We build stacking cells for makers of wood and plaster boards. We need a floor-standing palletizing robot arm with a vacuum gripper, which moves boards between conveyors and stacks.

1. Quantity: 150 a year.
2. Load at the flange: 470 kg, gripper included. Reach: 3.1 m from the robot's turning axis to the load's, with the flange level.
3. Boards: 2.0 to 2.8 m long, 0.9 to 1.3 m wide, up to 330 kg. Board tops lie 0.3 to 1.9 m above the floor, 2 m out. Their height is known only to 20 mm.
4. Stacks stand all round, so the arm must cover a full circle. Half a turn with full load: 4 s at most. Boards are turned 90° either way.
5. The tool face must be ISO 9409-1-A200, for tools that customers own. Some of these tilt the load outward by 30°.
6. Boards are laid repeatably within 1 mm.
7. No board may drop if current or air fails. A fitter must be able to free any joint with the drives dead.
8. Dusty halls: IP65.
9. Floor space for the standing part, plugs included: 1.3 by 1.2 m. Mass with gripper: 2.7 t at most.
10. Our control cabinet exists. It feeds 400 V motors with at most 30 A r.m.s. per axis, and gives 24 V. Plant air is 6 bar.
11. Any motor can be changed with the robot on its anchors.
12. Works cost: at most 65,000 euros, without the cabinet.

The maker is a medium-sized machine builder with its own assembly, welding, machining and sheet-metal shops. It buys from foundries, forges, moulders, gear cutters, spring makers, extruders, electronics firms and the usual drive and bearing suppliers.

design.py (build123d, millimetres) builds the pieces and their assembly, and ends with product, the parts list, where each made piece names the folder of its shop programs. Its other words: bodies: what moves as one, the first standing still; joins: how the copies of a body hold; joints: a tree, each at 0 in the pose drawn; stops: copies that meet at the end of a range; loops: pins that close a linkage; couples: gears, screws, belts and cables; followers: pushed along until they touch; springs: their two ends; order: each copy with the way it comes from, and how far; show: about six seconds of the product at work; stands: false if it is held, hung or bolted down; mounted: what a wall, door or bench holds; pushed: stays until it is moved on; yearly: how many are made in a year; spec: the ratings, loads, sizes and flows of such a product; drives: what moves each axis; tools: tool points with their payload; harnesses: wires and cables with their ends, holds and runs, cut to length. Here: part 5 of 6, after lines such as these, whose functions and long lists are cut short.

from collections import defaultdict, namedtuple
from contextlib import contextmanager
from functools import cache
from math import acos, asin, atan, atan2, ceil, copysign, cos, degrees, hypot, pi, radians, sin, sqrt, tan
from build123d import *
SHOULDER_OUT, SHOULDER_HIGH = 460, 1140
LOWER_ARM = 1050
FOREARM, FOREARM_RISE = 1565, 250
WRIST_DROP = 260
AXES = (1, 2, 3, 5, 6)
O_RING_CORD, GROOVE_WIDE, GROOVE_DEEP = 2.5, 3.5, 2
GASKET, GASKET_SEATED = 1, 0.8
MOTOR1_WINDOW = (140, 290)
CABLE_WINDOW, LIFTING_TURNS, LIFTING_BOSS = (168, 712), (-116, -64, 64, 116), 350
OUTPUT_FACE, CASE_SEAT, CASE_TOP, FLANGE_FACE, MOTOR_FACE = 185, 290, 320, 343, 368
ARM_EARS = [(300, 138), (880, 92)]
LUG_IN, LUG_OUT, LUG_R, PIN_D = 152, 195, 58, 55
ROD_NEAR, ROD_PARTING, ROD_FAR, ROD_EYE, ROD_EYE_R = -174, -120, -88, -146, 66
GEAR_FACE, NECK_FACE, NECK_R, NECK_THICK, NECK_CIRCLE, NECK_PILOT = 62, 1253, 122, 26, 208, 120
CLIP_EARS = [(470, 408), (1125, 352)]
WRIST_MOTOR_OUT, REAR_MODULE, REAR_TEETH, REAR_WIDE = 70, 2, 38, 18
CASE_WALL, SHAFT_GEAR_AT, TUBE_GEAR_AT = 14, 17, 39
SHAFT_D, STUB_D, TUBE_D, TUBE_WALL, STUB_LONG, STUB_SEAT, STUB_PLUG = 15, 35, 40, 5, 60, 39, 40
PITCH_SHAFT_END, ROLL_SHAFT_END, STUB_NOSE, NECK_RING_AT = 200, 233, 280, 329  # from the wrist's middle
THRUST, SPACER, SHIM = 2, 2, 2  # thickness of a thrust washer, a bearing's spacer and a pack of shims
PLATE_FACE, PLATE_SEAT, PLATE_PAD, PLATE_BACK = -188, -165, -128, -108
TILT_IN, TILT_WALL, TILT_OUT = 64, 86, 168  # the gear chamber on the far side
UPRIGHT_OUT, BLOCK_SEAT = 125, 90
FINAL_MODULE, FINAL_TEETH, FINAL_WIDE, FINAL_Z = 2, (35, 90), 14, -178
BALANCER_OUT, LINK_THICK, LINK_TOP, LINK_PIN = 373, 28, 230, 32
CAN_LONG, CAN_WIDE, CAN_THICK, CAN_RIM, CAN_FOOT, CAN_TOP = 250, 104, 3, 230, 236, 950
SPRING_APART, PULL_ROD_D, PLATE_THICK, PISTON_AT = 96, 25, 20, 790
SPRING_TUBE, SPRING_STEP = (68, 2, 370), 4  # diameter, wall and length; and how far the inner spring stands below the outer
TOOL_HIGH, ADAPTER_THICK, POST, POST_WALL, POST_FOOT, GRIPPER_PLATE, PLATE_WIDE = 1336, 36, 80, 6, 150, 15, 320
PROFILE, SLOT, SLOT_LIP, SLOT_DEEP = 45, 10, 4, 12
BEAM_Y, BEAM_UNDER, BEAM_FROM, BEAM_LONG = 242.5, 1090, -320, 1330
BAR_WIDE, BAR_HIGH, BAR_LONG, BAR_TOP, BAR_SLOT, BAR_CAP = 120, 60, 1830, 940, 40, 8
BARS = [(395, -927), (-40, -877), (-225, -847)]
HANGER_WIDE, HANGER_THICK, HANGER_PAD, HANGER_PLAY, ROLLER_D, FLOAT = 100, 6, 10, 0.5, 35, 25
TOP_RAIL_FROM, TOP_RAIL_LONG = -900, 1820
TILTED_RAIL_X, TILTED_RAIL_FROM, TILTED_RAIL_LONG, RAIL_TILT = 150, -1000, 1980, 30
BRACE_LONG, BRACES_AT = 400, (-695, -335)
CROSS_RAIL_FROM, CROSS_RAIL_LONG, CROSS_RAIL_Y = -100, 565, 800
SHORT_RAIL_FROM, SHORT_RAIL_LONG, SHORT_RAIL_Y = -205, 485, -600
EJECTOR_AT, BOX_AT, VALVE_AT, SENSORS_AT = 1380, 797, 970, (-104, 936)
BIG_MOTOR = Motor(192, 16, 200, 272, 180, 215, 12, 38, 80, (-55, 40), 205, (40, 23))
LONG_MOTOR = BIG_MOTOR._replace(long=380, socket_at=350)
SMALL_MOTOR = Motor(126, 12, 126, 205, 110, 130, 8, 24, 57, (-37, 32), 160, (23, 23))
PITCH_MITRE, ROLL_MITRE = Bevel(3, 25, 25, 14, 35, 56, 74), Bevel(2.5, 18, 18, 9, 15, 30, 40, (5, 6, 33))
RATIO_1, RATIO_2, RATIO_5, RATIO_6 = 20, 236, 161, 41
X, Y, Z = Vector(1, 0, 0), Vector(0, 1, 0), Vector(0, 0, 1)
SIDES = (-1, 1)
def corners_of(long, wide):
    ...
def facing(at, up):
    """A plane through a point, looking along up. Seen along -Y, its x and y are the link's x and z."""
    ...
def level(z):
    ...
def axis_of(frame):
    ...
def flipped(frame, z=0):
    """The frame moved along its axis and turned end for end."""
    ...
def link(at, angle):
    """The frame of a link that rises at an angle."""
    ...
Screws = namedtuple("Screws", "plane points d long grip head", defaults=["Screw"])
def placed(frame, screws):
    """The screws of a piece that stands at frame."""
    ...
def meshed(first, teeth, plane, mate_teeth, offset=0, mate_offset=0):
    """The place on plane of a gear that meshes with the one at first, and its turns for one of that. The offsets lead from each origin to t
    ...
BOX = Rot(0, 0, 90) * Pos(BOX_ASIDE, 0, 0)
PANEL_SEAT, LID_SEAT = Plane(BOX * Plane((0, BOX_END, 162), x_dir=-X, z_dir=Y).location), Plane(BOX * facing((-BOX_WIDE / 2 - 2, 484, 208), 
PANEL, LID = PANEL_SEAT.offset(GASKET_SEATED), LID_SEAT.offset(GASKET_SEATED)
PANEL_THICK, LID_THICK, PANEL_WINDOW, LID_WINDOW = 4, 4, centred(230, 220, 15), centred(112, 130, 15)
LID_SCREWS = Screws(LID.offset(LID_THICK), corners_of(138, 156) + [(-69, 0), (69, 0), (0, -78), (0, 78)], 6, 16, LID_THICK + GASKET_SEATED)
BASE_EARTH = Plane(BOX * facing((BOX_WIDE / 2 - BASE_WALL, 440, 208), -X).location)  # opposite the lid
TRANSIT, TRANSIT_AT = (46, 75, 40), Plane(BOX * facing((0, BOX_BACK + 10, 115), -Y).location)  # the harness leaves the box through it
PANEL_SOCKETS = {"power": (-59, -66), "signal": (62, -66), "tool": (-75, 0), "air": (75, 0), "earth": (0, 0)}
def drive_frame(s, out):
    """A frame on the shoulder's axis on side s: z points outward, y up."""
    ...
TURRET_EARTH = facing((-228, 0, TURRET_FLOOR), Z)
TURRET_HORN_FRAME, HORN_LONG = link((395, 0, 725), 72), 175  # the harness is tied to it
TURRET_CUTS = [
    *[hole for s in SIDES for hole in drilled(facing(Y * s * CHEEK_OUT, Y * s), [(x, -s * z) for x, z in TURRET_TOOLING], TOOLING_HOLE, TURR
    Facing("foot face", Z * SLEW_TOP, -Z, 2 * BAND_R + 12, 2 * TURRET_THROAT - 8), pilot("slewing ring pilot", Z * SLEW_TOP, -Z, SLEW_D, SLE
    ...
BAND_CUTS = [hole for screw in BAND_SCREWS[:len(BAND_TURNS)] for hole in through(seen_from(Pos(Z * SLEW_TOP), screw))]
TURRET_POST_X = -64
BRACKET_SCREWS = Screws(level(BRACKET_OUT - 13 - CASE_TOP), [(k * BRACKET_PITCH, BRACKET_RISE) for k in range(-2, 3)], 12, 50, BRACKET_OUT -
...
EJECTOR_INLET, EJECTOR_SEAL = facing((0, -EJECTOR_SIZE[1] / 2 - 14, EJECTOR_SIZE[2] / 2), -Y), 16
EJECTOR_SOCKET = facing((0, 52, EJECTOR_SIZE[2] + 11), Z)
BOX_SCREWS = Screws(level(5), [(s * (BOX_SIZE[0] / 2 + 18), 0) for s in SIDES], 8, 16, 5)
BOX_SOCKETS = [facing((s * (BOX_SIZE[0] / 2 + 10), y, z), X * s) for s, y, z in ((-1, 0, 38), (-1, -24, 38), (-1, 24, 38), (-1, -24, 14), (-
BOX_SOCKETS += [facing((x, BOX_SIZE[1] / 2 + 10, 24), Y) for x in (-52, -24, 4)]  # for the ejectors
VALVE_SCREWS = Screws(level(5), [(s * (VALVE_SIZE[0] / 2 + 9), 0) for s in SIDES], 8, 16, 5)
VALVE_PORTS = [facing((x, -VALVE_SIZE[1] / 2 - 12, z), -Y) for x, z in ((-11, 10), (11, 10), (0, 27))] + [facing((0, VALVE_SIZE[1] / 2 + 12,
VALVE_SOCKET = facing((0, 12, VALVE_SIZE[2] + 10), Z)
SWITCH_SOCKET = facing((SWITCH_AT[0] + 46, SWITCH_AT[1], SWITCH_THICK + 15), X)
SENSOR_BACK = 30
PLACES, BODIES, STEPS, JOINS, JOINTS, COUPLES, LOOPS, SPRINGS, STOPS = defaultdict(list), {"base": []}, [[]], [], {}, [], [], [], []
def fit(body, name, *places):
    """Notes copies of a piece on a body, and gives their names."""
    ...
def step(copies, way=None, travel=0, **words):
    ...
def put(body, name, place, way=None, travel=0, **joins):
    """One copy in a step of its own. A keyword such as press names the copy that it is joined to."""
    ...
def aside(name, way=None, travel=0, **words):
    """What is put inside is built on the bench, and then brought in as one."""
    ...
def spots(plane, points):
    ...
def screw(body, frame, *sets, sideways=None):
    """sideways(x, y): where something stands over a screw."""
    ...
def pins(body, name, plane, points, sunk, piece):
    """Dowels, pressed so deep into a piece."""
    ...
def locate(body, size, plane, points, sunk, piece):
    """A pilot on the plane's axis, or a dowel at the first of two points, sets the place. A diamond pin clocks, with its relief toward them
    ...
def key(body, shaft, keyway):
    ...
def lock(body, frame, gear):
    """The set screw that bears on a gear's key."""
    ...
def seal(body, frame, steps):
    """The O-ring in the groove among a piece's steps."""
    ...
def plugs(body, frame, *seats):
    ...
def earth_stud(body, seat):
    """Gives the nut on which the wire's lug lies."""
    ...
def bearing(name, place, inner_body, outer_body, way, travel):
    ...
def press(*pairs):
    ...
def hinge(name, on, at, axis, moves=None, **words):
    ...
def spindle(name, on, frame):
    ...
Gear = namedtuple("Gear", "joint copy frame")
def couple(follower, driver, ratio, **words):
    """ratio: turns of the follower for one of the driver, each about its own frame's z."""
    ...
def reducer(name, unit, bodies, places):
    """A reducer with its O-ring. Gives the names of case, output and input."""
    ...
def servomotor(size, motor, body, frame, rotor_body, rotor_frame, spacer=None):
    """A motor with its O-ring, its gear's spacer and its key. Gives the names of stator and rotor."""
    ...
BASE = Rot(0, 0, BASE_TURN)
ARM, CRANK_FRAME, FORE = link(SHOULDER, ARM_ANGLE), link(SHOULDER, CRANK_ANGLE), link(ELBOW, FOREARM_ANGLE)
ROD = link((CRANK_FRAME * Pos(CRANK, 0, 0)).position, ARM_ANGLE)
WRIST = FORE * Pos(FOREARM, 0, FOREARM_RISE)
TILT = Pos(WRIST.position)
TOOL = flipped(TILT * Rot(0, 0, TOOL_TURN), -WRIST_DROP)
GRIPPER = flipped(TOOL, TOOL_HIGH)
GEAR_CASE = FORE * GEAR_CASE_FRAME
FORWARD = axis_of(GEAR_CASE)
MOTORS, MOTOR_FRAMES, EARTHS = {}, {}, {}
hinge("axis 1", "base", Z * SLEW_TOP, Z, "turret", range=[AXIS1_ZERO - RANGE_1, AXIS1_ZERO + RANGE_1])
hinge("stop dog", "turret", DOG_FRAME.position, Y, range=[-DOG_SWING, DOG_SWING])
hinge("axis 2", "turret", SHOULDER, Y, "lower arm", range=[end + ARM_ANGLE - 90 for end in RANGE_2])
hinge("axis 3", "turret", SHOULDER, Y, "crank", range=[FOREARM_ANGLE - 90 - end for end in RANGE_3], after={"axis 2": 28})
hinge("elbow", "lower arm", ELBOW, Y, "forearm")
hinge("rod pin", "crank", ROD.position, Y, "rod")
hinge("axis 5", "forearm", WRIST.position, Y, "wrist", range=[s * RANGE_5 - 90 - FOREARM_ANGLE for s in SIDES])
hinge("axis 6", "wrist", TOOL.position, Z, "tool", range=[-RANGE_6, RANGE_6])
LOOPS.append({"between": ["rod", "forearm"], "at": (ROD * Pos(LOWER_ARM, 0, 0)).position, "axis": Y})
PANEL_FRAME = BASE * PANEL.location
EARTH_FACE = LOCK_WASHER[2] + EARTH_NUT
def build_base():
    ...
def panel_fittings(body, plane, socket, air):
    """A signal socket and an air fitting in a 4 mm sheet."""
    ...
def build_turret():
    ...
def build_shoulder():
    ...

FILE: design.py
def build_forearm():
    put("forearm", "Forearm", FORE, axis_of(FORE), 400)
    EARTHS["forearm"] = earth_stud("forearm", Plane(FORE * FOREARM_EARTH.location))
    for s in SIDES:
        out = Y * s
        on_arm, on_fork = (frame * facing((0, 0, 0), out).location for frame in (ARM * Pos(LOWER_ARM, 0, 0), FORE))
        trunnion = put("lower arm", "Trunnion", on_arm, out, 120)
        screw("lower arm", ARM, trunnion_screws(s))
        with aside(f"elbow cap {s}", out, 260):
            cap = put("forearm", "Elbow cap", on_fork)
            put("forearm", "Elbow seal", on_fork * Pos(0, 0, CAP_FOOT + 6), out, 60, press=cap)
        screw("forearm", on_fork, CAP_SCREWS)
        inner, outer = bearing("Elbow bearing", on_fork * Pos(0, 0, ELBOW_BEARING_AT), "lower arm", "forearm", out, 220)
        press((inner, trunnion), (outer, cap))
        put("lower arm", "Lock nut KM16", on_arm * Pos(0, 0, ELBOW_NUT_AT), out, 200)

def build_rod():
    ends, inners = [("crank", ROD * facing(-Y * LUG_OUT, Y).location), ("forearm", FORE * TAIL_PIN)], []
    with aside("rod", axis_of(ROD), 300):
        rod = put("rod", "Parallel rod", ROD)
        put("rod", "Counterweight", ROD, -Y, 30)
        screw("rod", ROD, WEIGHT_SCREWS)
        for (body, pin), x in zip(ends, (0, LOWER_ARM)):
            inner, outer = bearing("Rod bearing", pin * Pos(0, 0, LUG_OUT + ROD_BEARING_AT), body, "rod", Y, 70)
            inners.append(inner)
            press((outer, rod))
            put("rod", "Rod cover", ROD * facing((x, ROD_FAR, 0), Y).location, Y, 20)
            screw("rod", ROD, cover_screws(x))
            put(body, "Rod spacer", pin * Pos(0, 0, LUG_OUT - LUG_IN), -Y, 30)
    for (body, pin), inner, name in zip(ends, inners, ("Rod pin", "Upper rod pin")):
        press((put(body, name, pin, -Y, 130, press=inner), f"{body.capitalize()}-1"))
        put(body, "Lock nut KM11", pin * Pos(0, 0, ROD_NUT_AT), Y, 30)
    keeper = FORE * TAIL_PIN * ROD_KEEPER_SCREWS.plane.offset(-KEEPER_THICK).location
    put("forearm", "Keeper sleeve", keeper * Pos(*ROD_KEEPER_TAIL.points[0], -KEEPER_SLEEVE[2]), -Y, 10)
    put("forearm", "Rod keeper", keeper, -Y, 10)
    screw("forearm", FORE * TAIL_PIN, ROD_KEEPER_SCREWS, ROD_KEEPER_TAIL)


def build_wrist():
    # Each gear is placed in mesh with the one before it; a shaft stands as its gears do, with keyways in line.
    shaft, tube = GEAR_CASE * Pos(0, 0, SHAFT_GEAR_AT), GEAR_CASE * Pos(0, 0, TUBE_GEAR_AT)
    front, middle = flipped(GEAR_CASE, FOREARM), WRIST.position
    roll_cone, pitch_cone = (gear.module * gear.teeth / 2 for gear in (ROLL_MITRE, PITCH_MITRE))
    cross, cross_ratio = meshed(front, ROLL_MITRE.teeth, facing(middle, Y), ROLL_MITRE.teeth, roll_cone, roll_cone)
    cross_end = flipped(cross, UPRIGHT_OUT)
    upright_frame, upright_ratio = meshed(cross_end, ROLL_MITRE.teeth, facing(cross_end.position, -Z), ROLL_MITRE.teeth, roll_cone, roll_cone)
    final_pinion = flipped(upright_frame, -FINAL_Z)
    final_wheel, final_ratio = meshed(final_pinion, FINAL_TEETH[0], facing(middle + Z * FINAL_Z, Z), FINAL_TEETH[1])
    pitch, pitch_ratio = meshed(front, PITCH_MITRE.teeth, facing(middle, -Y), PITCH_MITRE.teeth, pitch_cone, pitch_cone)
    for name, on, frame in (("drive shaft", "forearm", shaft), ("drive tube", "forearm", tube), ("pitch input", "forearm", pitch), ("cross shaft", "forearm", cross),
                            ("upright shaft", "wrist", upright_frame), ("roll input", "wrist", final_wheel)):
        spindle(name, on, frame)

    # The drive line goes in from the neck, and both its ends are in their bearings before the wrist is offered up.
    put("forearm", "Neck ring", front, FORWARD, 40, press="Forearm-1")
    with aside("drive line", FORWARD, NECK_FACE + 100):
        pipe, nose = put("drive tube", "Drive tube", tube * Pos(0, 0, STUB_LONG)), flipped(GEAR_CASE, STUB_FRONT)
        for way, share in ((-FORWARD, 1 / 3), (FORWARD, 2 / 3)):
            place = tube * Pos(0, 0, STUB_LONG + round(share * TUBE_LONG))
            with aside(f"steady {round(3 * share)}", way, TUBE_LONG / 2):
                steady = put("drive tube", "Wrist shaft steady", place, glue=pipe)
                put("drive tube", "Needle bearing", place, -FORWARD, 20, press=steady)
                seal("drive tube", place, STEADY_RIM)
        stubs = []
        for name, frame in (("Tube stub", tube), ("Front stub", nose)):
            stubs.append(put("drive tube", name, frame, -axis_of(frame), STUB_PLUG + 10, press=pipe))
            put("drive tube", "Needle bearing", frame, -axis_of(frame), 20, press=stubs[-1])
        inner, _ = bearing("Rear bearing", front * Pos(0, 0, NECK_BEARING_AT), "drive tube", "forearm", FORWARD, FRONT_STUB_LONG)
        press((inner, stubs[1]))
        rod = put("drive shaft", "Drive shaft", shaft, FORWARD, STUB_FRONT)
        put("drive shaft", "Thrust washer", GEAR_CASE * Pos(0, 0, STUB_FRONT), FORWARD, 50)
        collar = GEAR_CASE * Pos(0, 0, STUB_FRONT + THRUST)
        put("drive shaft", "Shaft collar", collar, FORWARD, 50)
        d, long, z = SHAFT_COLLAR.screw
        seat = collar * facing((SHAFT_D / 2 + long, 0, z), X).location
        put("drive shaft", f"Set screw M{d}x{long}", seat, axis_of(seat), 10)
    put("forearm", "Tube seal", flipped(GEAR_CASE, REAR_SEAL_AT + TUBE_SEAL[2]), -FORWARD, 90, press="Forearm-1")
    inner, outer = bearing("Rear bearing", tube * Pos(0, 0, TUBE_GEAR.long + SPACER), "drive tube", "forearm", -FORWARD, 80)
    press((inner, stubs[0]), (outer, "Forearm-1"))
    put("drive tube", "Bearing spacer", tube * Pos(0, 0, TUBE_GEAR.long), -FORWARD, 60)
    key("drive tube", tube, STUB_KEYWAY)
    tube_gear = put("drive tube", "Tube gear", tube, -FORWARD, 60, glue=stubs[0])
    put("drive shaft", "Thrust washer", shaft * Pos(0, 0, SHAFT_GEAR.long), -FORWARD, 30)
    key("drive shaft", shaft, SHAFT_KEYWAY)
    shaft_gear = put("drive shaft", "Shaft gear", shaft, -FORWARD, 30, glue=rod)

    with aside("wrist", FORWARD, 100):
        body = put("forearm", "Wrist body", WRIST)
        plugs("forearm", WRIST, *BODY_PLUGS)

        def cross_gear_on(end, way, keyway):
            inner, outer = bearing("Cross bearing", end * Pos(0, 0, BEHIND_MITRE), "cross shaft", "forearm", way, 50)
            press((inner, cross_shaft), (outer, body))
            put("cross shaft", "Shim pack", end * Pos(0, 0, ROLL_MITRE.back), way, 30)
            key("cross shaft", cross, keyway)
            gear = put("cross shaft", "Roll mitre gear", end, way, 30, press=cross_shaft)
            lock("cross shaft", end, ROLL_MITRE)
            put("cross shaft", "End washer", flipped(end, MITRE_TOE), way, 10)
            screw("cross shaft", end, END_SCREW)
            return gear

        with aside("cross shaft", -Y, 200):
            cross_shaft = put("cross shaft", "Cross shaft", cross)
            cross_gear = cross_gear_on(cross, -Y, CROSS_KEYWAYS[0])
        put("cross shaft", "Shim pack", cross * Pos(0, 0, CROSS_COLLAR[1]), Y, 50)
        cross_end_gear = cross_gear_on(cross_end, Y, CROSS_KEYWAYS[1])

        with aside("wrist shafts", -FORWARD, -NECK):
            hollow = put("drive tube", "Pitch shaft", front)
            for place, way in ((front * Pos(0, 0, PITCH_NOSE), FORWARD), (flipped(front, PITCH_SHAFT_END), -FORWARD)):
                put("drive tube", "Needle bearing", place, way, 20, press=hollow)
            inner, _ = bearing("Rear bearing", front * Pos(0, 0, BACK_BEARING_AT), "drive tube", "forearm", -FORWARD, 50)
            press((inner, hollow))
            roll_shaft_frame, inner_muff, outer_muff = (front * Pos(0, 0, z) for z in (ROLL_SHAFT_NOSE, PITCH_SHAFT_END + THRUST, OUTER_MUFF_AT))
            with aside("roll shaft", -FORWARD, ROLL_SHAFT_END):
                short_shaft = put("drive shaft", "Roll shaft", roll_shaft_frame)
                put("drive shaft", "Inner muff", inner_muff, -FORWARD, 40, glue=short_shaft)
                put("drive shaft", "Thrust washer", front * Pos(0, 0, PITCH_SHAFT_END), FORWARD, PITCH_SHAFT_END)
            put("drive tube", "Outer muff", outer_muff, -FORWARD, 100, glue=hollow)
            with aside("cartridge", FORWARD, CARTRIDGE_REAR):
                cartridge = put("forearm", "Cartridge", front)
                put("forearm", "Tube seal", flipped(front, CARTRIDGE_SHOULDER + 12), FORWARD, 60, press=cartridge)
                seal("forearm", front, CARTRIDGE_PILOT)
            inner, outer = bearing("Front bearing", front * Pos(0, 0, CARTRIDGE_FRONT), "drive tube", "forearm", FORWARD, 90)
            press((inner, hollow), (outer, cartridge))
            put("drive tube", "Bearing spacer", front * Pos(0, 0, PITCH_MITRE.back), FORWARD, 60)
            key("drive tube", front, PITCH_SHAFT_KEYWAY)
            tube_mitre = put("drive tube", "Pitch mitre gear", front, FORWARD, 60, glue=hollow)
            put("drive shaft", "Thrust washer", front * Pos(0, 0, ROLL_MITRE.back), FORWARD, 30)
            key("drive shaft", roll_shaft_frame, ROLL_SHAFT_KEYWAY)
            shaft_mitre = put("drive shaft", "Roll mitre gear", front, FORWARD, 30, press=short_shaft)
            put("drive shaft", "End washer", flipped(roll_shaft_frame), FORWARD, 10)
            screw("drive shaft", roll_shaft_frame * Pos(0, 0, -MITRE_TOE), END_SCREW)
        screw("forearm", WRIST, CARTRIDGE_SCREWS)

        seat = facing((0, 0, 0), -Y).location
        with aside("pitch reducer", -Y, 80):
            _, pitch_output, pitch_input = reducer("Axis 5 reducer", PITCH_REDUCER, ("forearm", "wrist", "pitch input"), (WRIST * seat, TILT * seat, pitch))
            key("pitch input", pitch, PITCH_KEYWAY)
            pitch_mitre = put("pitch input", "Pitch mitre gear", pitch, Y, 50, glue=pitch_input)
        screw("forearm", WRIST, PITCH_SCREWS)

        with aside("tilt housing", Y, 330):
            housing = put("wrist", "Tilt housing", TILT)
            put("wrist", "Tilt seal", TILT * facing(Y * TILT_SEAL_AT, Y).location, Y, 120, press=housing)
            step(fit("wrist", "Oil plug", *spots(Plane(TILT * facing(Y * TILT_IN, -Y).location), TILT_TOOLING)), -Y, 15)
            locate("wrist", "10x32", Plane(TILT * facing(Y * PLATE_PAD, -Y).location), PLATE_DOWELS, 15, housing)
        inner, _ = bearing("Tilt bearing", TILT * facing(Y * TILT_BEARING_AT, Y).location, "forearm", "wrist", Y, 110)
        press((inner, body))
        put("wrist", "Side plate", TILT, -Y, 80)
        screw("wrist", TILT, PLATE_BIG_SCREWS, PLATE_SMALL_SCREWS, PLATE_SCREWS)
        put("wrist", "Set screw M8x16", TILT * PLATE_JACK.offset(-1).location, -Y, 20)

        locate("wrist", "8x24", Plane(TILT * BLOCK_FRAME * BLOCK_SOLE.location), BLOCK_DOWELS, 12, housing)
        with aside("upright shaft", Y, 120):
            block = put("wrist", "Bearing block", TILT * BLOCK_FRAME)
            upper, outer = bearing("Bearing 6202", upright_frame * Pos(0, 0, BEHIND_MITRE), "upright shaft", "wrist", Z, 20)
            upright_shaft = put("upright shaft", "Upright shaft", upright_frame, -Z, 150, press=upper)
            lower, _ = bearing("Bearing 6202", upright_frame * Pos(0, 0, UPRIGHT_SHOULDERS[1]), "upright shaft", "wrist", -Z, 40)
            press((outer, block), (lower, upright_shaft))
            for z, way, keyway in zip((ROLL_MITRE.back, BEHIND_MITRE + BLOCK_LONG), (Z, -Z), UPRIGHT_KEYWAYS):
                put("upright shaft", "Shim pack", upright_frame * Pos(0, 0, z), way, 30)
                key("upright shaft", upright_frame, keyway)
            upright_gear = put("upright shaft", "Roll mitre gear", upright_frame, Z, 30, press=upright_shaft)
            lock("upright shaft", upright_frame, ROLL_MITRE)
            put("upright shaft", "End washer", flipped(upright_frame, MITRE_TOE), Z, 10)
            screw("upright shaft", upright_frame, END_SCREW)
            pinion = put("upright shaft", "Final pinion", final_pinion, -Z, 30, glue=upright_shaft)
        screw("wrist", TILT * BLOCK_FRAME, BLOCK_SCREWS)
        roll_shaft = flipped(final_wheel, -FINAL_Z)
        with aside("roll reducer", -Z, 60):
            _, roll_output, roll_input = reducer("Axis 6 reducer", ROLL_REDUCER, ("wrist", "tool", "roll input"), (flipped(TILT), TOOL * Pos(0, 0, -WRIST_DROP), roll_shaft))
            key("roll input", roll_shaft, ROLL_KEYWAY)
            wheel = put("roll input", "Final wheel", final_wheel, Z, 30, glue=roll_input)
        screw("wrist", TILT, DRUM_SCREWS)
        put("wrist", "Tilt gasket", TILT * facing(Y * TILT_OUT, Y).location, Y, 20)
        cover = TILT * facing(Y * (TILT_OUT + GASKET_SEATED), Y).location
        put("wrist", "Tilt cover", cover, Y, 20)
        screw("wrist", TILT, TILT_COVER_SCREWS)
        step(fit("wrist", "Oil plug", *spots(Plane(cover).offset(TILT_COVER_THICK), COVER_PLUGS)), Y, 15)
        locate("tool", "8x24", Plane(TOOL).offset(-TOOL_WEB), FLANGE_DOWEL, 14, roll_output)
        flange = put("tool", "Tool flange", TOOL, -Z, 30)
        screw("tool", TOOL, TOOL_FLANGE_SCREWS)
        pins("tool", "Dowel 12x24", Plane(TOOL), TOOL_DOWEL, 13, flange)
        for side in (WRIST, WRIST * Pos(0, sum(RIB_Y), 0) * Rot(180, 0, 0)):
            near = side * facing(Y * RIB_Y[0], -Y).location
            far, out = near * Pos(0, 0, RIB_Y[0] - RIB_Y[1] - WRIST_BUFFER_THICK), axis_of(near)
            for place, way in ((near, out), (far, -out)):
                put("forearm", "Wrist buffer", place, way, 40)
                step(fit("forearm", "Buffer sleeve", *spots(Plane(place), RIB_HOLES)), way, 20)
            screw("forearm", near, Screws(level(WRIST_BUFFER_THICK), RIB_HOLES, 8, 65, 0))
            step(fit("forearm", "Nut M8", *[flipped(place) for place in spots(Plane(far), RIB_HOLES)]), -out, 20)
        pins("forearm", "Dowel 10x32", Plane(WRIST * facing(X * NECK, -X).location), NECK_DOWEL, 15, body)
    screw("forearm", FORE, NECK_SCREWS, sideways=lambda x, y: [(3 * x, 3 * y)])

    locate("forearm", "8x24", Plane(flipped(GEAR_CASE, GEAR_FACE)), [(y, -z) for y, z in GEAR_CASE_DOWELS], 12, "Forearm-1")
    with aside("gear case", -FORWARD, 80):
        put("forearm", "Gear case", GEAR_CASE)
        plugs("forearm", GEAR_CASE, *CASE_PLUGS.values())
    screw("forearm", GEAR_CASE, GEAR_CASE_SCREWS)
    for axis, at, screws, driven, turned_over in ((5, WRIST_MOTORS[0], WRIST_MOTOR_SCREWS[0], Gear("drive tube", tube_gear, tube), True),
                                                  (6, WRIST_MOTORS[1], WRIST_MOTOR_SCREWS[1], Gear("drive shaft", shaft_gear, shaft), False)):
        seat = GEAR_CASE * Pos(*at)
        gear, ratio = meshed(driven.frame, REAR_TEETH, Plane(flipped(seat, TUBE_GEAR_AT + REAR_WIDE) if turned_over else seat * Pos(0, 0, SHAFT_GEAR_AT)), REAR_TEETH)
        MOTOR_FRAMES[axis] = flipped(seat) * Rot(0, 0, 180)
        with aside(f"motor {axis}", -FORWARD, 80):
            MOTORS[axis] = servomotor("Small", SMALL_MOTOR, "forearm", MOTOR_FRAMES[axis], f"rotor {axis}", gear * Pos(0, 0, TUBE_GEAR_AT + REAR_WIDE) if turned_over else flipped(gear, -SHAFT_GEAR_AT), "Gear spacer")
            motor_gear = put(f"rotor {axis}", "Motor gear", gear, FORWARD, 50, press=MOTORS[axis][1])
            lock(f"rotor {axis}", gear, MOTOR_GEAR)
        screw("forearm", GEAR_CASE, screws)
        couple(Gear(f"rotor {axis}", motor_gear, gear), driven, ratio)
    put("forearm", "Tool plate", TOOL_PLATE_FRAME, axis_of(TOOL_PLATE_FRAME), 30)
    put("forearm", "Elbow post", ELBOW_POST_FRAME, axis_of(ELBOW_POST_FRAME), 30)
    screw("forearm", GEAR_CASE, TOOL_PLATE_SCREWS, ELBOW_POST_SCREWS)
    panel_fittings("forearm", TOOL_PLATE_FACE, *TOOL_SOCKETS)

    couple(Gear("pitch input", pitch_input, pitch), Gear("axis 5", pitch_output, pitch), RATIO_5, unit=True)
    couple(Gear("drive tube", tube_mitre, front), Gear("pitch input", pitch_mitre, pitch), 1 / pitch_ratio)
    couple(Gear("roll input", roll_input, final_wheel), Gear("axis 6", roll_output, final_wheel), RATIO_6, unit=True)
    couple(Gear("upright shaft", pinion, final_pinion), Gear("roll input", wheel, final_wheel), 1 / final_ratio)
    # The cross shaft follows the sum of axis 5 and axis 6, as in a differential; only the share of axis 6 is coupled here
    couple(Gear("cross shaft", cross_end_gear, cross_end), Gear("upright shaft", upright_gear, upright_frame), 1 / upright_ratio)
    couple(Gear("drive shaft", shaft_mitre, front), Gear("cross shaft", cross_gear, cross), 1 / cross_ratio)


TOOL_PLATE_FRAME, ELBOW_POST_FRAME = GEAR_CASE * TOOL_PLATE_AT, GEAR_CASE * ELBOW_POST_AT
TOOL_PLATE_FACE = Plane(TOOL_PLATE_FRAME * Plane((8, 0, 8), x_dir=Z, z_dir=X).location)


def build_balancer(s, side):
    along, out, can, piston = (ELBOW - PIVOT).normalized(), Y * s, f"{side} can", f"{side} piston"
    frame = Plane(PIVOT + out * BALANCER_OUT, x_dir=along.cross(out), z_dir=along).location
    head_frame, wall_frame = frame * Pos(0, 0, BALANCER_LONG), frame * Pos(0, 0, CAN_FOOT)
    bracket = drive_frame(s, CASE_TOP) * BRACKET_FRAME
    rods, ties = ([frame * Pos(x, y) for x, y in points] for points in (PULL_RODS, TIE_RODS))
    with aside(f"{side} balancer", out, 120):
        eye = put(piston, "Balancer link", frame)
        put(piston, "Link bush", frame * facing(-Y * LINK_THICK / 2, Y).location, out, 40, press=eye)
        step(fit(piston, "Stud M16x50", *[rod * Pos(0, 0, LINK_TOP + 25) for rod in rods]), along, 40)
        step(fit(piston, "Pull rod", *[rod * Pos(0, 0, LINK_TOP) for rod in rods]), along, 40)
        with aside(f"{side} end wall", along, PISTON_AT):
            wall = put(can, "End wall", wall_frame)
            for rod in rods:
                put(can, "Spring tube", rod * Pos(0, 0, CAN_FOOT + PLATE_THICK - SPRING_STEP), along, 30, press=wall)
            for rod in rods:
                put(can, "Guide bush", rod * Pos(0, 0, CAN_FOOT), -along, 30, press=wall)
            step(fit(can, "Stud M12x50", *[tie * Pos(0, 0, CAN_FOOT + 50) for tie in ties]), along, 30)
            step(fit(can, "Tie rod", *[tie * Pos(0, 0, CAN_FOOT + PLATE_THICK) for tie in ties]), along, 40)
        for name, sunk in (("Inner spring", SPRING_STEP), ("Outer spring", 0)):
            for rod in rods:
                foot, top = (rod * Pos(0, 0, z - sunk) for z in (CAN_FOOT + PLATE_THICK, PISTON_AT))
                SPRINGS.append({"copy": put(can, name, foot, along, PISTON_AT), "from": [can, foot.position], "to": [piston, top.position]})
        step(fit(piston, "Spring seat", *[rod * Pos(0, 0, PISTON_AT) for rod in rods]), along, 150)
        put(piston, "Piston", frame * Pos(0, 0, PISTON_AT), along, 150)
        screw(piston, frame * Pos(0, 0, PISTON_AT), PISTON_SCREWS)
        with aside(f"{side} head", along, 100):
            head = put(can, "Balancer head", head_frame)
            _, outer = bearing("Eye bearing", head_frame * facing(-Y * EYE_BEARING[2] / 2, Y).location, "lower arm", can, out, 60)
            put(can, "Eye ring", head_frame * facing(Y * EYE_FACE, -Y).location, out, 20)
            screw(can, head_frame, EYE_RING_SCREWS)
        screw(can, head_frame, TIE_SCREWS)
        put("turret", "Balancer pin", bracket, -out, 70)
    press((outer, head))
    trunnion = ARM * facing((LOWER_ARM, 0, 0), out).location
    put("lower arm", "Eye washer", trunnion * Pos(0, 0, EYE_SHOULDER + EYE_BEARING[2]), out, 20)
    screw("lower arm", trunnion, EYE_SCREW)
    put(can, "Balancer can", frame * CAN_FRAME, along, CAN_HIGH + 20)
    screw(can, wall_frame, CAN_SCREWS)
    put(can, "Can strap", frame * CAN_STRAP_FRAME, -out, 10)
    screw(can, frame * CAN_STRAP_FRAME, CAN_STRAP_SCREWS)
    put("turret", "Balancer bracket", bracket, out, 60)
    screw("turret", drive_frame(s, CASE_TOP), BRACKET_SCREWS)
    put("turret", "Pin keeper", bracket * Pos(0, 0, BRACKET_THICK), out, 20)
    screw("turret", bracket, KEEPER_SCREWS)
    hinge(can, "lower arm", head_frame.position, Y)
    JOINTS[piston] = {"name": piston, "type": "slide", "on": can, "moves": piston, "at": frame.position, "axis": -along, "range": [-1, 150]}
    LOOPS.append({"between": [piston, "turret"], "at": frame.position, "axis": Y})


def slot_nuts(body, way, travel, sets):
    """The nuts for some sets of screws, pushed into a profile's slots from its end."""
    places = [Plane(s.plane.offset(-s.grip).from_local_coords(p), x_dir=way, z_dir=s.plane.z_dir).location for s in sets for p in s.points]
    step(fit(body, "Slot nut", *[GRIPPER * place for place in places]), in_gripper(way), travel)


def in_gripper(way):
    return (GRIPPER * Pos(way)).position - GRIPPER.position


def corner(at, foot, leg_way):
    return Plane(at, x_dir=foot, z_dir=leg_way).location


def feet(brackets):
    return [placed(b, CORNER_SCREWS[0]) for b in brackets]


def backs(brackets):
    return [placed(b, CORNER_SCREWS[1]) for b in brackets]


BEAM_TOP_FACE, HANGER_TOP, HALF = BEAM_UNDER + 2 * PROFILE, BAR_TOP + HANGER_HIGH, PROFILE / 2
NEAR_BAR, MIDDLE_BAR, FAR_BAR = (x for x, _ in BARS)
BAR_FRAMES = [Plane((x, y, BAR_TOP), x_dir=-X, z_dir=Y).location for x, y in BARS]
DOWN_BRACE = Vector(-cos(radians(RAIL_TILT)), 0, -sin(radians(RAIL_TILT)))
TILTED_RAIL = Vector(TILTED_RAIL_X, 0, BEAM_TOP_FACE + TILTED_RAIL_RISE)
BOX_FRAME, VALVE_FRAME = (Pos(x, BEAM_Y, BEAM_TOP_FACE) for x in (BOX_AT, VALVE_AT))
SWITCH_FRAMES = [Plane((x + s * (BAR_SLOT + HALF), y, BAR_TOP), x_dir=Y * s, z_dir=X * s).location for x, y, s in ((NEAR_BAR, -450, -1), (MIDDLE_BAR, 490, 1))]
SENSOR_FEET = [corner((FAR_BAR, SENSORS_AT[0], HANGER_TOP + PROFILE), Y, Z), corner(TILTED_RAIL + Y * SENSORS_AT[1] + Y.cross(DOWN_BRACE) * HALF, Y, Y.cross(DOWN_BRACE))]
SENSOR_FRAMES = [foot * Plane((2, 0, SENSOR_RISE), x_dir=Z, z_dir=X).location for foot in SENSOR_FEET]
# Tie mounts on the beams' inner sides: side, place along the beam, and the lower or upper slot
TIE_MOUNTS = {name: corner((x, s * (BEAM_Y - HALF), BEAM_UNDER + HALF + slot * PROFILE), X, Y * -s) for name, (s, x, slot) in {
    "cable in": (-1, 130, 0), "hose in": (-1, 140, 1), "sensors": (1, 100, 1), "box": (1, 540, 1), "hoses low": (1, 590, 0), "hoses high": (1, 770, 1), "hose out": (1, 950, 0)}.items()}
TIE_MOUNTS |= {name: corner((x, BEAM_Y + HALF, BEAM_UNDER + HALF + slot * PROFILE), X, Y) for name, (x, slot) in {"ejectors": (600, 1), "rear ejectors": (40, 0)}.items()}  # on the outer side
BAR_MOUNT = corner((NEAR_BAR - BAR_SLOT, -620, BAR_TOP), -Y, Z)  # it keeps a switch's cable off the load

def build_gripper():
    def add_to(body, name, place, way=None, travel=0, **joins):
        return put(body, name, GRIPPER * place, way and in_gripper(way), travel, **joins)

    def fasten(body, sets, **words):
        screw(body, GRIPPER, *sets, **words)

    def brackets_on(body, brackets, way):
        step(fit(body, "Corner bracket", *[GRIPPER * b for b in brackets]), in_gripper(way), 50)

    def hanger(x, s, way=None, travel=0, *screws):
        under = Pos(x, s * BEAM_Y, BAR_TOP + HANGER_THICK)
        hook = add_to("bars", "Hanger", corner((x, s * (BEAM_Y + HALF + HANGER_PLAY + HANGER_THICK), BAR_TOP), Z, Y * -s), way, travel)
        fasten("bars", screws)
        cushion = add_to("bars", "Hanger cushion", Pos(x, s * BEAM_Y, BEAM_TOP_FACE), -Z, 40, glue=hook)
        with aside(f"spring {len(SPRINGS)}", Z, 20):
            guide = add_to("bars", "Spring guide", under)
            add_to("bars", "Stud M8x20", under * Pos(0, 0, 20.5 - HANGER_THICK), -Z, 20)
            spring = add_to("bars", "Float spring", under * Pos(0, 0, GUIDE_COLLAR), Z, GUIDE_HIGH)
        SPRINGS.append({"copy": spring, "from": ["bars", (GRIPPER * under * Pos(0, 0, GUIDE_COLLAR)).position], "to": ["tool", (GRIPPER * Pos(x, s * BEAM_Y, BEAM_UNDER)).position]})
        if x == NEAR_BAR and s < 0:
            STOPS.extend({"joint": "float", "at": at, "between": [copy, beams[s]]} for at, copy in ((0, cushion), (FLOAT, guide)))

    plate = Pos(0, 0, BEAM_UNDER - GRIPPER_PLATE)
    hanger_bolts = {x: Screws(level(BAR_TOP + HANGER_THICK), [(x + v, s * (BEAM_Y + HOOK_FLAT / 2 - u)) for s in SIDES for u, v in FOOT_HOLES], 8, 16, HANGER_THICK, "Bolt") for x in (NEAR_BAR, FAR_BAR)}
    rail_screws = Screws(facing((FAR_BAR, 0, HANGER_TOP - HANGER_THICK), -Z), [(0, s * BEAM_Y) for s in SIDES], 8, 16, HANGER_THICK, "Button screw")
    rollers = {s: Screws(facing((0, s * (BEAM_Y + HALF), BEAM_UNDER + PROFILE), Y * s), [(x + u, v) for x in (NEAR_BAR, FAR_BAR) for u, v in corners_of(HANGER_WIDE + ROLLER_D + 0.4, PROFILE)], 8, 11, 0, "Track roller") for s in SIDES}
    seats = {s: Pos(TILTED_RAIL_X - HALF * DOWN_BRACE.X - SEAT_REACH * DOWN_BRACE.Z + SEAT_SETBACK, s * BEAM_Y, BEAM_TOP_FACE) * Rot(0, 0, 180) for s in SIDES}
    seat_feet = {s: placed(seats[s], Screws(level(SEAT_THICK), [(SEAT_HOLE, 0)], 8, 16, SEAT_THICK)) for s in SIDES}
    seat_legs = [Screws(facing(TILTED_RAIL + Y * s * BEAM_Y - DOWN_BRACE * (HALF + SEAT_THICK), -DOWN_BRACE), [(0, 0)], 8, 16, SEAT_THICK) for s in SIDES]
    sensor_screws = [placed(foot, Screws(level(2), [(-17, 0)], 8, 12, 2, "Button screw")) for foot in SENSOR_FEET]
    brace_tops, brace_ends = ([corner(TILTED_RAIL + Y * y + DOWN_BRACE * (HALF + out), DOWN_BRACE * way, -Y) for y in BRACES_AT] for out, way in ((0, 1), (BRACE_LONG, -1)))
    cross_rails = [("Cross rail", CROSS_RAIL_FROM, s * CROSS_RAIL_Y, s, (NEAR_BAR + BAR_SLOT, MIDDLE_BAR + BAR_SLOT)) for s in SIDES]
    cross_rails.append(("Short rail", SHORT_RAIL_FROM, SHORT_RAIL_Y, -1, (FAR_BAR + BAR_SLOT, MIDDLE_BAR - BAR_SLOT, MIDDLE_BAR + BAR_SLOT)))
    rail_brackets = [[corner((x, y, BAR_TOP), Y * s, Z) for x in xs] for _, _, y, s, xs in cross_rails]
    switch_brackets = [[frame * corner((x, 0, 0), -Z, Y) for x in SWITCH_BRACKETS] for frame in SWITCH_FRAMES]
    boxes = [placed(BOX_FRAME, BOX_SCREWS), placed(VALVE_FRAME, VALVE_SCREWS)]
    mounts = [placed(frame, MOUNT_SCREW) for frame in TIE_MOUNTS.values()]

    with aside("gripper", -Z, 60):
        adapter = put("tool", "Adapter", TOOL)
        post = add_to("tool", "Post", plate * Pos(0, 0, 2 * GRIPPER_PLATE), -Z, 30, weld=adapter)
        add_to("tool", "Post plate", plate * Pos(0, 0, GRIPPER_PLATE), -Z, 30, weld=post)
        add_to("tool", "Carrier plate", plate, -Z, 30)
        fasten("tool", [placed(plate, FOOT_SCREWS)], sideways=lambda x, y: [(4 * x, 4 * y)])
        beam_bolts, beams = placed(plate, BEAM_SCREWS), {}
        for s in SIDES:
            beams[s] = add_to("tool", "Beam", Plane((BEAM_FROM, s * BEAM_Y, BEAM_UNDER + PROFILE), x_dir=Y, z_dir=X).location, Y * s, 80)
            slot_nuts("tool", X, BEAM_LONG, [beam_bolts._replace(points=[p for p in beam_bolts.points if p[1] * s < 0]), rollers[s], seat_feet[s], *boxes * (s > 0),
                                             *[m for m in mounts if m.plane.origin.Y * s > 0]])
        fasten("tool", [beam_bolts])

        with aside("rear hangers", in_gripper(-X), 2 * BAR_WIDE):
            add_to("bars", "Top rail", corner((FAR_BAR, TOP_RAIL_FROM, HANGER_TOP + HALF), X, Y))
            slot_nuts("bars", -Y, TOP_RAIL_LONG, [rail_screws, sensor_screws[0]])
            for s in SIDES:
                hanger(FAR_BAR, s, -Z, 30, rail_screws._replace(points=[(0, -s * BEAM_Y)]))
        for s in SIDES:
            with aside(f"front hanger {s}", in_gripper(X), BEAM_LONG / 2 + BAR_WIDE):
                hanger(NEAR_BAR, s)
        fasten("tool", rollers.values())
        for frame, screws in zip(TIE_MOUNTS.values(), mounts):
            add_to("tool", "Tie mount", frame, axis_of(frame), 20)
            fasten("tool", [screws])

        on_bars = [*feet(sum(rail_brackets + switch_brackets, [])), *hanger_bolts.values(), placed(BAR_MOUNT, MOUNT_SCREW)]
        for k, (frame, (x, _)) in enumerate(zip(BAR_FRAMES, BARS)):
            with aside(f"bar {k + 1}", -Z, 120):
                add_to("bars", "Suction bar", frame)
                slot_nuts("bars", -Y, BAR_LONG, [s for s in on_bars if abs(s.plane.from_local_coords(s.points[0]).X - x) < BAR_WIDE / 2])
                for end in BAR_ENDS:
                    add_to("bars", "Cap gasket", frame * end, axis_of(frame * end), 10)
                    add_to("bars", "End cap", frame * end * Pos(0, 0, GASKET_SEATED), axis_of(frame * end), 10)
                    fasten("bars", [placed(frame * end, BAR_CAP_SCREWS)])
                step(fit("bars", "Suction cup", *[GRIPPER * frame * place for place in spots(CUP_PLANE, CUP_POINTS)]), -Z, 15)
                add_to("bars", f"O-ring {EJECTOR_SEAL}x{O_RING_CORD}", frame * EJECTOR_FRAME * Pos(0, 0, GROOVE_DEEP / 2), Z, 10)
                add_to("bars", "Ejector", frame * EJECTOR_FRAME, Z, 10)
                fasten("bars", [placed(frame * EJECTOR_FRAME, EJECTOR_SCREWS)])
        for middle, bolts in hanger_bolts.items():
            fasten("bars", [bolts], sideways=lambda x, y: [(copysign(50, x - middle), 0), (0, copysign(900, y))])
        add_to("bars", "Tie mount", BAR_MOUNT, Z, 20)
        fasten("bars", [placed(BAR_MOUNT, MOUNT_SCREW)])
        for (name, x, y, s, _), brackets in zip(cross_rails, rail_brackets):
            add_to("bars", name, corner((x, y - s * HALF, BAR_TOP + HALF), Y, X), Z, 60)
            slot_nuts("bars", X, CROSS_RAIL_LONG, backs(brackets))
            brackets_on("bars", brackets, Z)
            fasten("bars", feet(brackets) + backs(brackets))
        for frame, brackets in zip(SWITCH_FRAMES, switch_brackets):
            brackets_on("bars", brackets, Z)
            fasten("bars", feet(brackets))
            with aside(f"switch {len(PLACES['Limit switch']) + 1}", in_gripper(axis_of(frame)), 20):
                add_to("bars", "Switch plate", frame)
                add_to("bars", "Limit switch", frame, axis_of(frame), 10)
                fasten("bars", [placed(frame, SWITCH_SCREWS)])
            fasten("bars", backs(brackets))
            step(fit("bars", "Nut M8", *spots(Plane(GRIPPER * frame).offset(SWITCH_THICK), SWITCH_PLATE_HOLES)), in_gripper(axis_of(frame)), 15)

        with aside("tilted rail", Z, 30):
            add_to("tool", "Tilted rail", corner(TILTED_RAIL + Y * TILTED_RAIL_FROM, DOWN_BRACE, Y))
            slot_nuts("tool", -Y, TILTED_RAIL_LONG, [*seat_legs, *backs(brace_tops), sensor_screws[1]])
            for y, top, end in zip(BRACES_AT, brace_tops, brace_ends):
                add_to("tool", "Brace", corner(TILTED_RAIL + Y * (y + HALF) + DOWN_BRACE * HALF, Y, DOWN_BRACE), DOWN_BRACE, 20)
                slot_nuts("tool", DOWN_BRACE, BRACE_LONG, feet([top, end]))
                brackets_on("tool", [top, end], -Y)
                fasten("tool", feet([top, end]) + backs([top]))
        step(fit("tool", "Rail seat", *[GRIPPER * seat for seat in seats.values()]), in_gripper(X), 30)
        fasten("tool", [*seat_feet.values(), *seat_legs])
        for body, foot, frame, screws in zip(("bars", "tool"), SENSOR_FEET, SENSOR_FRAMES, sensor_screws):
            add_to(body, "Sensor bracket", foot, axis_of(foot), 20)
            fasten(body, [screws])
            add_to(body, "Proximity sensor", frame, Y, 40)
            add_to(body, "Thin nut M8", frame * Pos(0, 0, 2), Y, 40)
            add_to(body, "Thin nut M8", flipped(frame), -Y, 40)
        add_to("tool", "Junction box", BOX_FRAME, Z, 20)
        add_to("tool", "Valve block", VALVE_FRAME, Z, 20)
        fasten("tool", boxes)
    screw("tool", TOOL, ADAPTER_SCREWS, sideways=lambda x, y: [(0, copysign(1200, y))])
    JOINTS["float"] = {"name": "float", "type": "slide", "on": "tool", "moves": "bars", "at": (GRIPPER * Pos(0, 0, BAR_TOP)).position, "axis": Z, "range": [0, FLOAT]}


build_base()
build_turret()
build_shoulder()
build_forearm()
build_rod()
build_wrist()
build_balancer(-1, "near")
build_balancer(1, "far")
build_gripper()
# The tool's hose and cable are tied to a mount on each of the forearm's ears.
HOSE_MOUNTS = [FORE * facing((x, -12, z), -Y).location * Rot(0, 0, -5) * Pos(-MOUNT_SCREW.points[0][0], 0) for x, z in CLIP_EARS]
for mount in HOSE_MOUNTS:
    put("forearm", "Tie mount", mount, -Y, 20)
    screw("forearm", mount, MOUNT_SCREW._replace(long=40))
    put("forearm", "Nut M8", flipped(mount * Pos(*MOUNT_SCREW.points[0]), -24), Y, 20)
put("base", "Cable transit", BASE * TRANSIT_AT.location, -axis_of(BASE * TRANSIT_AT.location), 45, press="Base-1")
put("base", "Lid gasket", BASE * LID_SEAT.location, axis_of(BASE * LID.location), 10)
put("base", "Service lid", BASE * LID.location, axis_of(BASE * LID.location), 20)
screw("base", BASE, LID_SCREWS)


# ---------------------------------------------------------------- wiring

# A large motor takes 26 A at its rated torque, and 27 A to hold the worst pose. Its drive limits the r.m.s. current to 30 A (52 N m), which guards the cable.
MOTOR_AMPS, BRAKE_AMPS, FAN_AMPS = (30, 30, 30, 7.5, 7.5), (1, 1, 1, 0.6, 0.6), 0.25
# The tool's twelve cores, with the colours of an M12 cable. On sensors and valves pin 1 is 24 V, pin 3 is 0 V and pin 4 the signal.
TOOL_NETS = [("TOOL 24V", 0.8), ("TOOL 0V", 0.8), ("VALVE", 0.1), ("SUCTION OFF", 0.2), ("BLOW OFF", 0.2), *[(f"INPUT{k}", 0.01) for k in range(1, 5)], *[(f"VACUUM{k}", 0.01) for k in range(1, 4)]]
TOOL_CORES = [(net, colour, amps) for (net, amps), colour in zip(TOOL_NETS, ("brown", "blue", "white", "green", "pink", "yellow", "black", "grey", "red", "violet", "grey-pink", "red-blue"))]
ENCODER_CORES = [("5V", "red", 0.2), ("0V", "black", 0.2), ("D+", "green", 0.02), ("D-", "yellow", 0.02)]
# The shoulder motors' leads twist and bend through axis 1, so they are single cores: kind, diameter, and the plug's pins
SINGLE_CORES = [*[("1x10 screened robot cable", 8.4, [pin]) for pin in (1, 2, 3)], ("1x10 robot cable", 7, [4]), ("2x0.5 screened robot cable", 5.5, [5, 6])]
HERE = Location()


def socket(copy, kind, frame, mouth, **words):
    plane = Plane(frame * mouth.location)
    return {"on": copy, "by": kind, "at": plane.origin, "out": plane.z_dir, "row": plane.x_dir, **words}


def hold(frame, at, along, tie=None):
    """A cable tie round a piece, or a loose breakout."""
    plane = Plane(frame * facing(at, Vector(along).normalized()).location)
    return {"at": plane.origin, "along": plane.z_dir, **({"tie": tie} if tie else {})}


def run(start, long, end, frame=HERE, points=(), cover=None):
    return {"via": [start, long, *[(frame * Pos(p)).position for p in points], end], **({"cover": cover} if cover else {})}


def cable(kind, d, start, end, cores, start_pins=range(1, 13), end_pins=range(1, 13)):
    return {"kind": kind, "d": d, "from": start, "to": end, "cores": [[net, str(a), str(b), colour, amps] for (net, colour, amps), a, b in zip(cores, start_pins, end_pins)]}


def sensor_cable(start, end, nets):
    """nets: by the pin, which is the same at both ends."""
    colours = {1: "brown", 2: "white", 3: "blue", 4: "black", 5: "grey"}
    return cable(f"grey {len(nets)}x0.25 sensor cable", 4.5, start, end, [(net, colours[pin], 0.15) for pin, net in nets.items()], nets, nets)


def hose(d, start, end):
    return {"kind": f"blue PU hose {d} mm", "d": d, "from": start, "to": end}


def fitting_mouth(point, front):
    return facing((*point, PANEL_FITTING[2 if front else 1]), Z if front else -Z)


def arm_harness():
    panel, plate, box = PANEL_FRAME * Pos(Z * PANEL_THICK), TOOL_PLATE_FACE.location, BASE * BOX
    ends = {"power": socket("Power socket-1", "heavy-duty", panel, facing((*PANEL_SOCKETS["power"], -BULKHEAD_BACK), -Z), amps=40, mm2=10, keyed="coding pins"),
            "signal": socket("Bulkhead socket-1", "heavy-duty", panel, facing((*PANEL_SOCKETS["signal"], -BULKHEAD_BACK), -Z), amps=10, keyed="coding pins"),
            "tool in": socket("Tool socket-1", "M17 12", panel, fitting_mouth(PANEL_SOCKETS["tool"], False)), "air in": socket("Air fitting-1", "fitting", panel, fitting_mouth(PANEL_SOCKETS["air"], False)),
            "tool out": socket("Tool socket-2", "M17 12", plate, fitting_mouth(TOOL_SOCKETS[0], False)), "air out": socket("Air fitting-2", "fitting", plate, fitting_mouth(TOOL_SOCKETS[1], False)),
            "earth": {**socket("Nut M6-1", "ring M6", PANEL_FRAME, facing((*PANEL_SOCKETS["earth"], -EARTH_FACE), -Y)), "row": -axis_of(PANEL_FRAME)},
            "supply": {"board": "Brake board-1", "ref": "J1"}, "brakes": {"board": "Brake board-1", "ref": "J2"},
            "panel": {"by": "strip", **hold(box, (0, 320, 115), -Y)}}
    holds = {"transit": {"by": "Cable transit-1", "after": "Cable transit-1", **hold(BASE * TRANSIT_AT.location, Z * TRANSIT[2] / 2, Z)},
             "fork": hold(box, (0, 160, 115), -Y), "base": hold(BASE, (0, -9, 240), Z, "Base post-1"), "motor 1": hold(BASE, (250, MOTOR1_WINDOW[0], MOTOR1_WINDOW[1] + 4), X),
             "turret": hold(HERE, (TURRET_POST_X + 25, 0, 750), Z, "Turret post-1"), "horn": hold(TURRET_HORN_FRAME, (HORN_LONG - 35, 21.3, 0), X, "Turret-1"),
             "arm": hold(ARM, (265, 21.3, 11), X, "Lower arm-1"), "ear": hold(ARM, (ARM_EARS[1][0], 0, ARM_EARS[1][1] + 29.3), X, "Lower arm-1"),
             "elbow": hold(ELBOW_POST_FRAME * link((0, 0, 0), ELBOW_POST_ANGLE), (ELBOW_POST_LONG - 32, 0, 16.4), -X, "Elbow post-1")}
    runs = [*[run(end, long, "panel", cover=cover) for end, long, cover in (("power", 200, "braid"), ("signal", 200, "braid"), ("tool in", 225, None), ("air in", 265, None), ("supply", 255, "sleeve"), ("brakes", 255, "sleeve"))],
            run("earth", 265, "panel", box, [(0, 539, 130)]), run("panel", 91, "transit"), run("transit", 70, "fork"),
            run("fork", 270, "base", BASE, [(-50, 20, 125)], "ties"), run("fork", 485, "motor 1", BASE, [(-20, 105, 170), (90, 135, 260)], "braid"),
            run("base", 1150, "turret", HERE, [(0, 20, 335), (-50, 110, 400), (-130, 10, 440), (-60, -120, 480), (70, -110, 525), (90, -10, 590), (0, 10, 660)], "ties"),
            run("turret", 700, "horn", HERE, [(60, 10, 880), (200, 20, 800), (320, 24, 745)], "ties"),
            run("horn", 590, "arm", HERE, [(485, 24, 1120)], "ties"), run("arm", 655, "ear", ARM, [(600, 10, 35), (730, 0, 88)], "ties"),
            run("ear", 1390, "elbow", FORE, [(-200, 0, -30), (-350, 0, 110), (-520, 0, 220), (-530, 0, 400), (-380, 0, 500)], "ties"),
            run("elbow", 210, "tool out"), run("elbow", 235, "air out")]
    wires = [["PE", "power.32", "earth.1", "10 mm2 flex green-yellow"], ["24V_IN", "power.26", "supply.1", "0.75 mm2 flex red", 2 * FAN_AMPS], ["0V", "power.27", "supply.2", "1 mm2 flex blue", 4.7],
             ["SERVICE", "power.28", "supply.8", "1 mm2 flex orange", sum(BRAKE_AMPS)]]
    # Each casting has an earth wire of its own, as thick as the thickest motor cable on it and at least 4 mm2: the stud's seat, the way the wire leaves, and its run
    earths = {"base": (BASE * BASE_EARTH.location, -Plane(box).y_dir, 10, run("earth base", 210, "panel")),
              "turret": (TURRET_EARTH.location, X, 10, run("earth turret", 390, "turret", HERE, [(-150, 0, 600), (-110, 0, 740)])),
              "arm": (ARM * ARM_EARTH.location, -Plane(ARM).x_dir, 4, run("earth arm", 100, "ear")),
              "forearm": (FORE * FOREARM_EARTH.location, Plane(FORE).z_dir, 4, run("earth forearm", 345, "elbow", FORE, [(80, 12, 450), (-40, 8, 420)], "sleeve"))}
    for pin, (name, (seat, way, size, lead)) in enumerate(earths.items(), 33):
        ends[f"earth {name}"] = {"on": EARTHS[name], "by": "ring M6", "at": (seat * Pos(0, 0, EARTH_FACE)).position, "out": way, "row": axis_of(seat)}
        wires.append(["PE", f"power.{pin}", f"earth {name}.1", f"{size} mm2 flex green-yellow"])
        runs.append(lead)
    cables = [cable("12x0.25 screened robot cable", 7.9, "tool in", "tool out", TOOL_CORES), hose(12, "air in", "air out")]
    for k, (axis, motor, amps, brake_amps) in enumerate(zip(AXES, (LONG_MOTOR, BIG_MOTOR, BIG_MOTOR, SMALL_MOTOR, SMALL_MOTOR), MOTOR_AMPS, BRAKE_AMPS)):
        frame, power, encoder = MOTOR_FRAMES[axis], f"power {axis}", f"encoder {axis}"
        (size, d), pins, stripped = (1, 9.5) if motor is SMALL_MOTOR else (10, 18), range(4 * k + 1, 4 * k + 5), range(6 * k + 1, 6 * k + 7)
        cores = [*[(f"{phase}{axis}", f"{colour} {size} mm2", amps) for phase, colour in zip("UVW", ("brown", "black", "grey"))], ("PE", f"green-yellow {size} mm2", 0),
                 (f"BRAKE{axis}", "white 0.5 mm2", brake_amps), ("0V", "blue 0.5 mm2", brake_amps)]
        sources = [*[f"power.{pin}" for pin in pins], f"brakes.{k + 1}", f"brakes.{k + 8}"]
        wires += [[net, source, f"panel.{pin}", f"flex {core}", core_amps] for (net, core, core_amps), source, pin in zip(cores, sources, stripped)]
        wires.append([f"RELEASE{axis}", f"power.{21 + k}", f"supply.{3 + k}", "0.75 mm2 flex white", brake_amps])
        leads = SINGLE_CORES if motor is BIG_MOTOR else [(f"4x{size} screened robot cable with a screened brake pair", d, range(1, 7))]
        cables += [cable(kind, thick, "panel", power, [cores[n - 1] for n in poles], [stripped[n - 1] for n in poles], poles) for kind, thick, poles in leads]
        cables.append(cable("4x0.25 screened robot cable, twisted pairs", 5.2, "signal", encoder, [(f"ENCODER{axis} {net}", *core) for net, *core in ENCODER_CORES], pins))
        for end, plug, mouth in zip((power, encoder), (f"M{motor.sockets[0]} 6", f"M{motor.sockets[1]} 12"), motor_sockets(motor)):
            ends[end] = socket(MOTORS[axis][0].replace("stator", "housing"), plug, frame, mouth, keyed="labelled with the axis")
            cover, at = "sleeve" if end == power else None, ends[end]["at"]
            if axis == 1:
                runs.append(run("motor 1", 278, end, cover=cover))
            elif axis < 5:
                long = (220 if end == power else 250) + 4 * (at.X > SHOULDER_OUT)
                runs.append(run(f"motor {axis}", long, end, HERE, [(at.X, copysign(376, at.Y), 950)], cover))
            else:
                y = 1.1 * at.Y
                runs.append(run("elbow", 290 if abs(at.Y) > WRIST_MOTOR_OUT else 275, end, FORE, [(-70, y / 2, 440), (-15, y, 400)], cover))
    for k, (axis, s) in enumerate(((2, 1), (3, -1))):
        fan_lead, cheek, branch = f"fan {axis}", f"cheek {axis}", f"motor {axis}"
        ends[fan_lead] = socket(f"Fan-{k + 1}", "M8 4", PLACES["Fan"][k], FAN_SOCKET)
        holds[cheek] = hold(HERE, (CABLE_WINDOW[0] + 10, s * 335, CABLE_WINDOW[1]), (1, s, 0))
        holds[branch] = hold(HERE, (440, s * 370, 850), (0.35, 0, 1))
        runs += [run("turret", 560, cheek, HERE, [(-50, s * 80, 845), (-30, s * 175, 770), (50, s * 245, 700)], "braid"),
                 run(cheek, 325, branch, HERE, [(300, s * 380, 725), (400, s * 372, 780)], "ties"),
                 run(branch, 408, fan_lead, HERE, [(425, s * 420, 935), (385, s * 520, 990), (365, s * 650, 1030)], "sleeve")]
        cables.append(cable("2x0.5 robot cable", 5, "brakes", fan_lead, [("24V", "red", FAN_AMPS), ("0V", "blue", FAN_AMPS)], (6 + k, 13 + k), (1, 3)))
    return {"name": "Arm", "after": "Balancer bracket-2", "ends": ends, "holds": holds, "runs": runs, "wires": wires, "cables": cables}


def on_mount(name, d):
    return hold(GRIPPER * TIE_MOUNTS[name], (0, 0, MOUNT_HIGH + d / 2), X, f"Tie mount-{list(TIE_MOUNTS).index(name) + 1}")


def on_ears(y, z):
    return {f"ear {k}": hold(mount, (0, y, z), X, f"Tie mount-{len(TIE_MOUNTS) + 1 + k}") for k, mount in enumerate(HOSE_MOUNTS, 1)}


def tool_air():
    ends = {"arm": socket("Air fitting-2", "fitting", TOOL_PLATE_FACE.location, fitting_mouth(TOOL_SOCKETS[1], True)), "valve": socket("Valve block-1", "fitting", GRIPPER * VALVE_FRAME, VALVE_PORTS[3])}
    holds = {**on_ears(0, MOUNT_HIGH + 6), "near": on_mount("hose in", 12), "far": on_mount("hose out", 12)}
    runs = [run("arm", 420, "ear 1"), run("ear 1", 665, "ear 2"),
            run("ear 2", 1090, "near", HERE, [(1620, -110, 1860), (1625, -150, 1690), (1635, -150, 1540), (1670, -155, 1400), (1745, -165, 1285), (1860, -190, 1185)]),
            run("near", 935, "far", GRIPPER, [(520, -60, 1130), (800, 150, 1112)]), run("far", 600, "valve", GRIPPER, [(1085, 225, 1125), (1125, 320, 1165), (1040, 395, 1198)])]
    return {"name": "Tool air", "ends": ends, "holds": holds, "runs": runs, "cables": [hose(12, "arm", "valve")]}


def ejector_air():
    ends, holds = {}, {"valve": on_mount("hoses high", 17), "branch": on_mount("hoses low", 17)}
    ways = [(385, [(500, 205, 1070), (480, 280, 985), (420, 320, 960)]), (860, [(330, 130, 1040), (80, 190, 1000), (-35, 340, 960)]),
            (1020, [(440, 150, 1040), (200, 290, 1030), (-100, 320, 1000), (-215, 385, 960)])]
    runs, cables = [run("valve", 200, "branch", cover="ties")], []
    for k, (port, bar, (long, points)) in enumerate(zip(VALVE_PORTS, BAR_FRAMES, ways), 1):
        ends[f"port {k}"] = socket("Valve block-1", "fitting", GRIPPER * VALVE_FRAME, port)
        ends[f"bar {k}"] = socket(f"Ejector-{k}", "fitting", GRIPPER * bar * EJECTOR_FRAME, EJECTOR_INLET)
        runs += [run(f"port {k}", 275, "valve", GRIPPER, [(VALVE_AT - 50, 140, 1185)]), run("branch", long, f"bar {k}", GRIPPER, points)]
        cables.append(hose(8, f"port {k}", f"bar {k}"))
    return {"name": "Ejector air", "ends": ends, "holds": holds, "runs": runs, "cables": cables}


def tool_signals():
    ends = {f"box {k}": socket("Junction box-1", "M12 5" if k else "M12 12", GRIPPER * BOX_FRAME, mouth, keyed="numbered") for k, mouth in enumerate(BOX_SOCKETS)}
    ends["arm"] = socket("Tool socket-2", "M17 12", TOOL_PLATE_FACE.location, fitting_mouth(TOOL_SOCKETS[0], True))
    ends["valve"] = socket("Valve block-1", "M12 4", GRIPPER * VALVE_FRAME, VALVE_SOCKET, row=in_gripper(Y), exit=in_gripper(X))
    holds = {**on_ears(12, MOUNT_HIGH - 4), "near": on_mount("cable in", 8), "box": on_mount("box", 14), "sensors": on_mount("sensors", 10), "ejectors": on_mount("ejectors", 10), "rear ejectors": on_mount("rear ejectors", 8),
             "bar": hold(GRIPPER * BAR_MOUNT, (0, 0, MOUNT_HIGH + 2.3), X, f"Tie mount-{len(TIE_MOUNTS) + 1}")}
    runs = [run("arm", 385, "ear 1"), run("ear 1", 665, "ear 2"),
            run("ear 2", 1240, "near", HERE, [(1615, -85, 1885), (1550, -140, 1700), (1510, -140, 1550), (1545, -140, 1412), (1645, -140, 1317), (1760, -150, 1250), (1870, -185, 1140)]),
            run("near", 690, "box", GRIPPER, [(280, -100, 1120), (380, 130, 1150)]), *[run("box", 175, f"box {k}") for k in range(5)],
            run("box 5", 235, "valve", GRIPPER, [(1030, 205, 1232), (1075, 230, 1242), (1045, 254, 1250)])]
    cables = [cable("grey 12x0.25 screened robot cable", 8, "arm", "box 0", TOOL_CORES), sensor_cable("box 5", "valve", {3: "TOOL 0V", 4: "VALVE"})]
    sensors = [(f"Limit switch-{k}", "M12 4", frame, SWITCH_SOCKET) for k, frame in enumerate(SWITCH_FRAMES, 1)] + [
        (f"Proximity sensor-{k}", "M8 4", frame, level(SENSOR_BACK)) for k, frame in enumerate(SENSOR_FRAMES, 1)]
    ways = [("bar", 225, [(352, -700, 950), (328, -732, 928), (314, -700, 906)]),
            ("sensors", 870, [(20, 195, 1185), (0, 250, 1215), (30, 330, 1150), (100, 480, 1010), (125, 620, 945), (110, 735, 910), (55, 735, 904)]),
            ("sensors", 480, [(-60, 160, 1180), (-170, 90, 1250), (-215, 30, 1263)]),
            ("sensors", 1130, [(40, 190, 1200), (60, 300, 1260), (75, 700, 1225), (70, 1000, 1250), (105, 1050, 1255)])]
    runs += [run("box", 470, "sensors", GRIPPER, [(395, 150, 1140), (230, 180, 1150)], "ties"), run("box", 990, "bar", GRIPPER, [(410, 150, 1130), (290, 0, 1070), (285, -300, 1030), (335, -500, 995)])]
    for k, ((copy, kind, frame, mouth), (start, long, points)) in enumerate(zip(sensors, ways), 1):
        ends[f"sensor {k}"] = socket(copy, kind, GRIPPER * frame, mouth, keyed="numbered")
        runs.append(run(start, long, f"sensor {k}", GRIPPER, points))
        cables.append(sensor_cable(f"box {k}", f"sensor {k}", {1: "TOOL 24V", 3: "TOOL 0V", 4: f"INPUT{k}"}))
    ways = [("ejectors", 415, [(500, 340, 1150), (410, 470, 1130)]), ("rear ejectors", 410, [(-30, 330, 1120), (-45, 500, 1130)]), ("rear ejectors", 525, [(-80, 320, 1110), (-210, 520, 1130)])]
    runs.append(run("ejectors", 600, "rear ejectors", GRIPPER, [(480, 325, 1150), (310, 325, 1125), (150, 285, 1112)], "ties"))
    for k, (bar, (start, long, points)) in enumerate(zip(BAR_FRAMES, ways), 1):
        port, unit = f"box {5 + k}", f"ejector {k}"
        ends[unit] = socket(f"Ejector-{k}", "M12 5", GRIPPER * bar * EJECTOR_FRAME, EJECTOR_SOCKET, keyed="numbered")
        runs += [run(port, 200 + 45 * k, "ejectors", GRIPPER, [(BOX_AT - 110, 370 + 12 * k, 1190)]), run(start, long, unit, GRIPPER, points)]
        cables.append(sensor_cable(port, unit, {1: "TOOL 24V", 2: "SUCTION OFF", 3: "TOOL 0V", 4: f"VACUUM{k}", 5: "BLOW OFF"}))
    return {"name": "Tool signals", "ends": ends, "holds": holds, "runs": runs, "cables": cables}
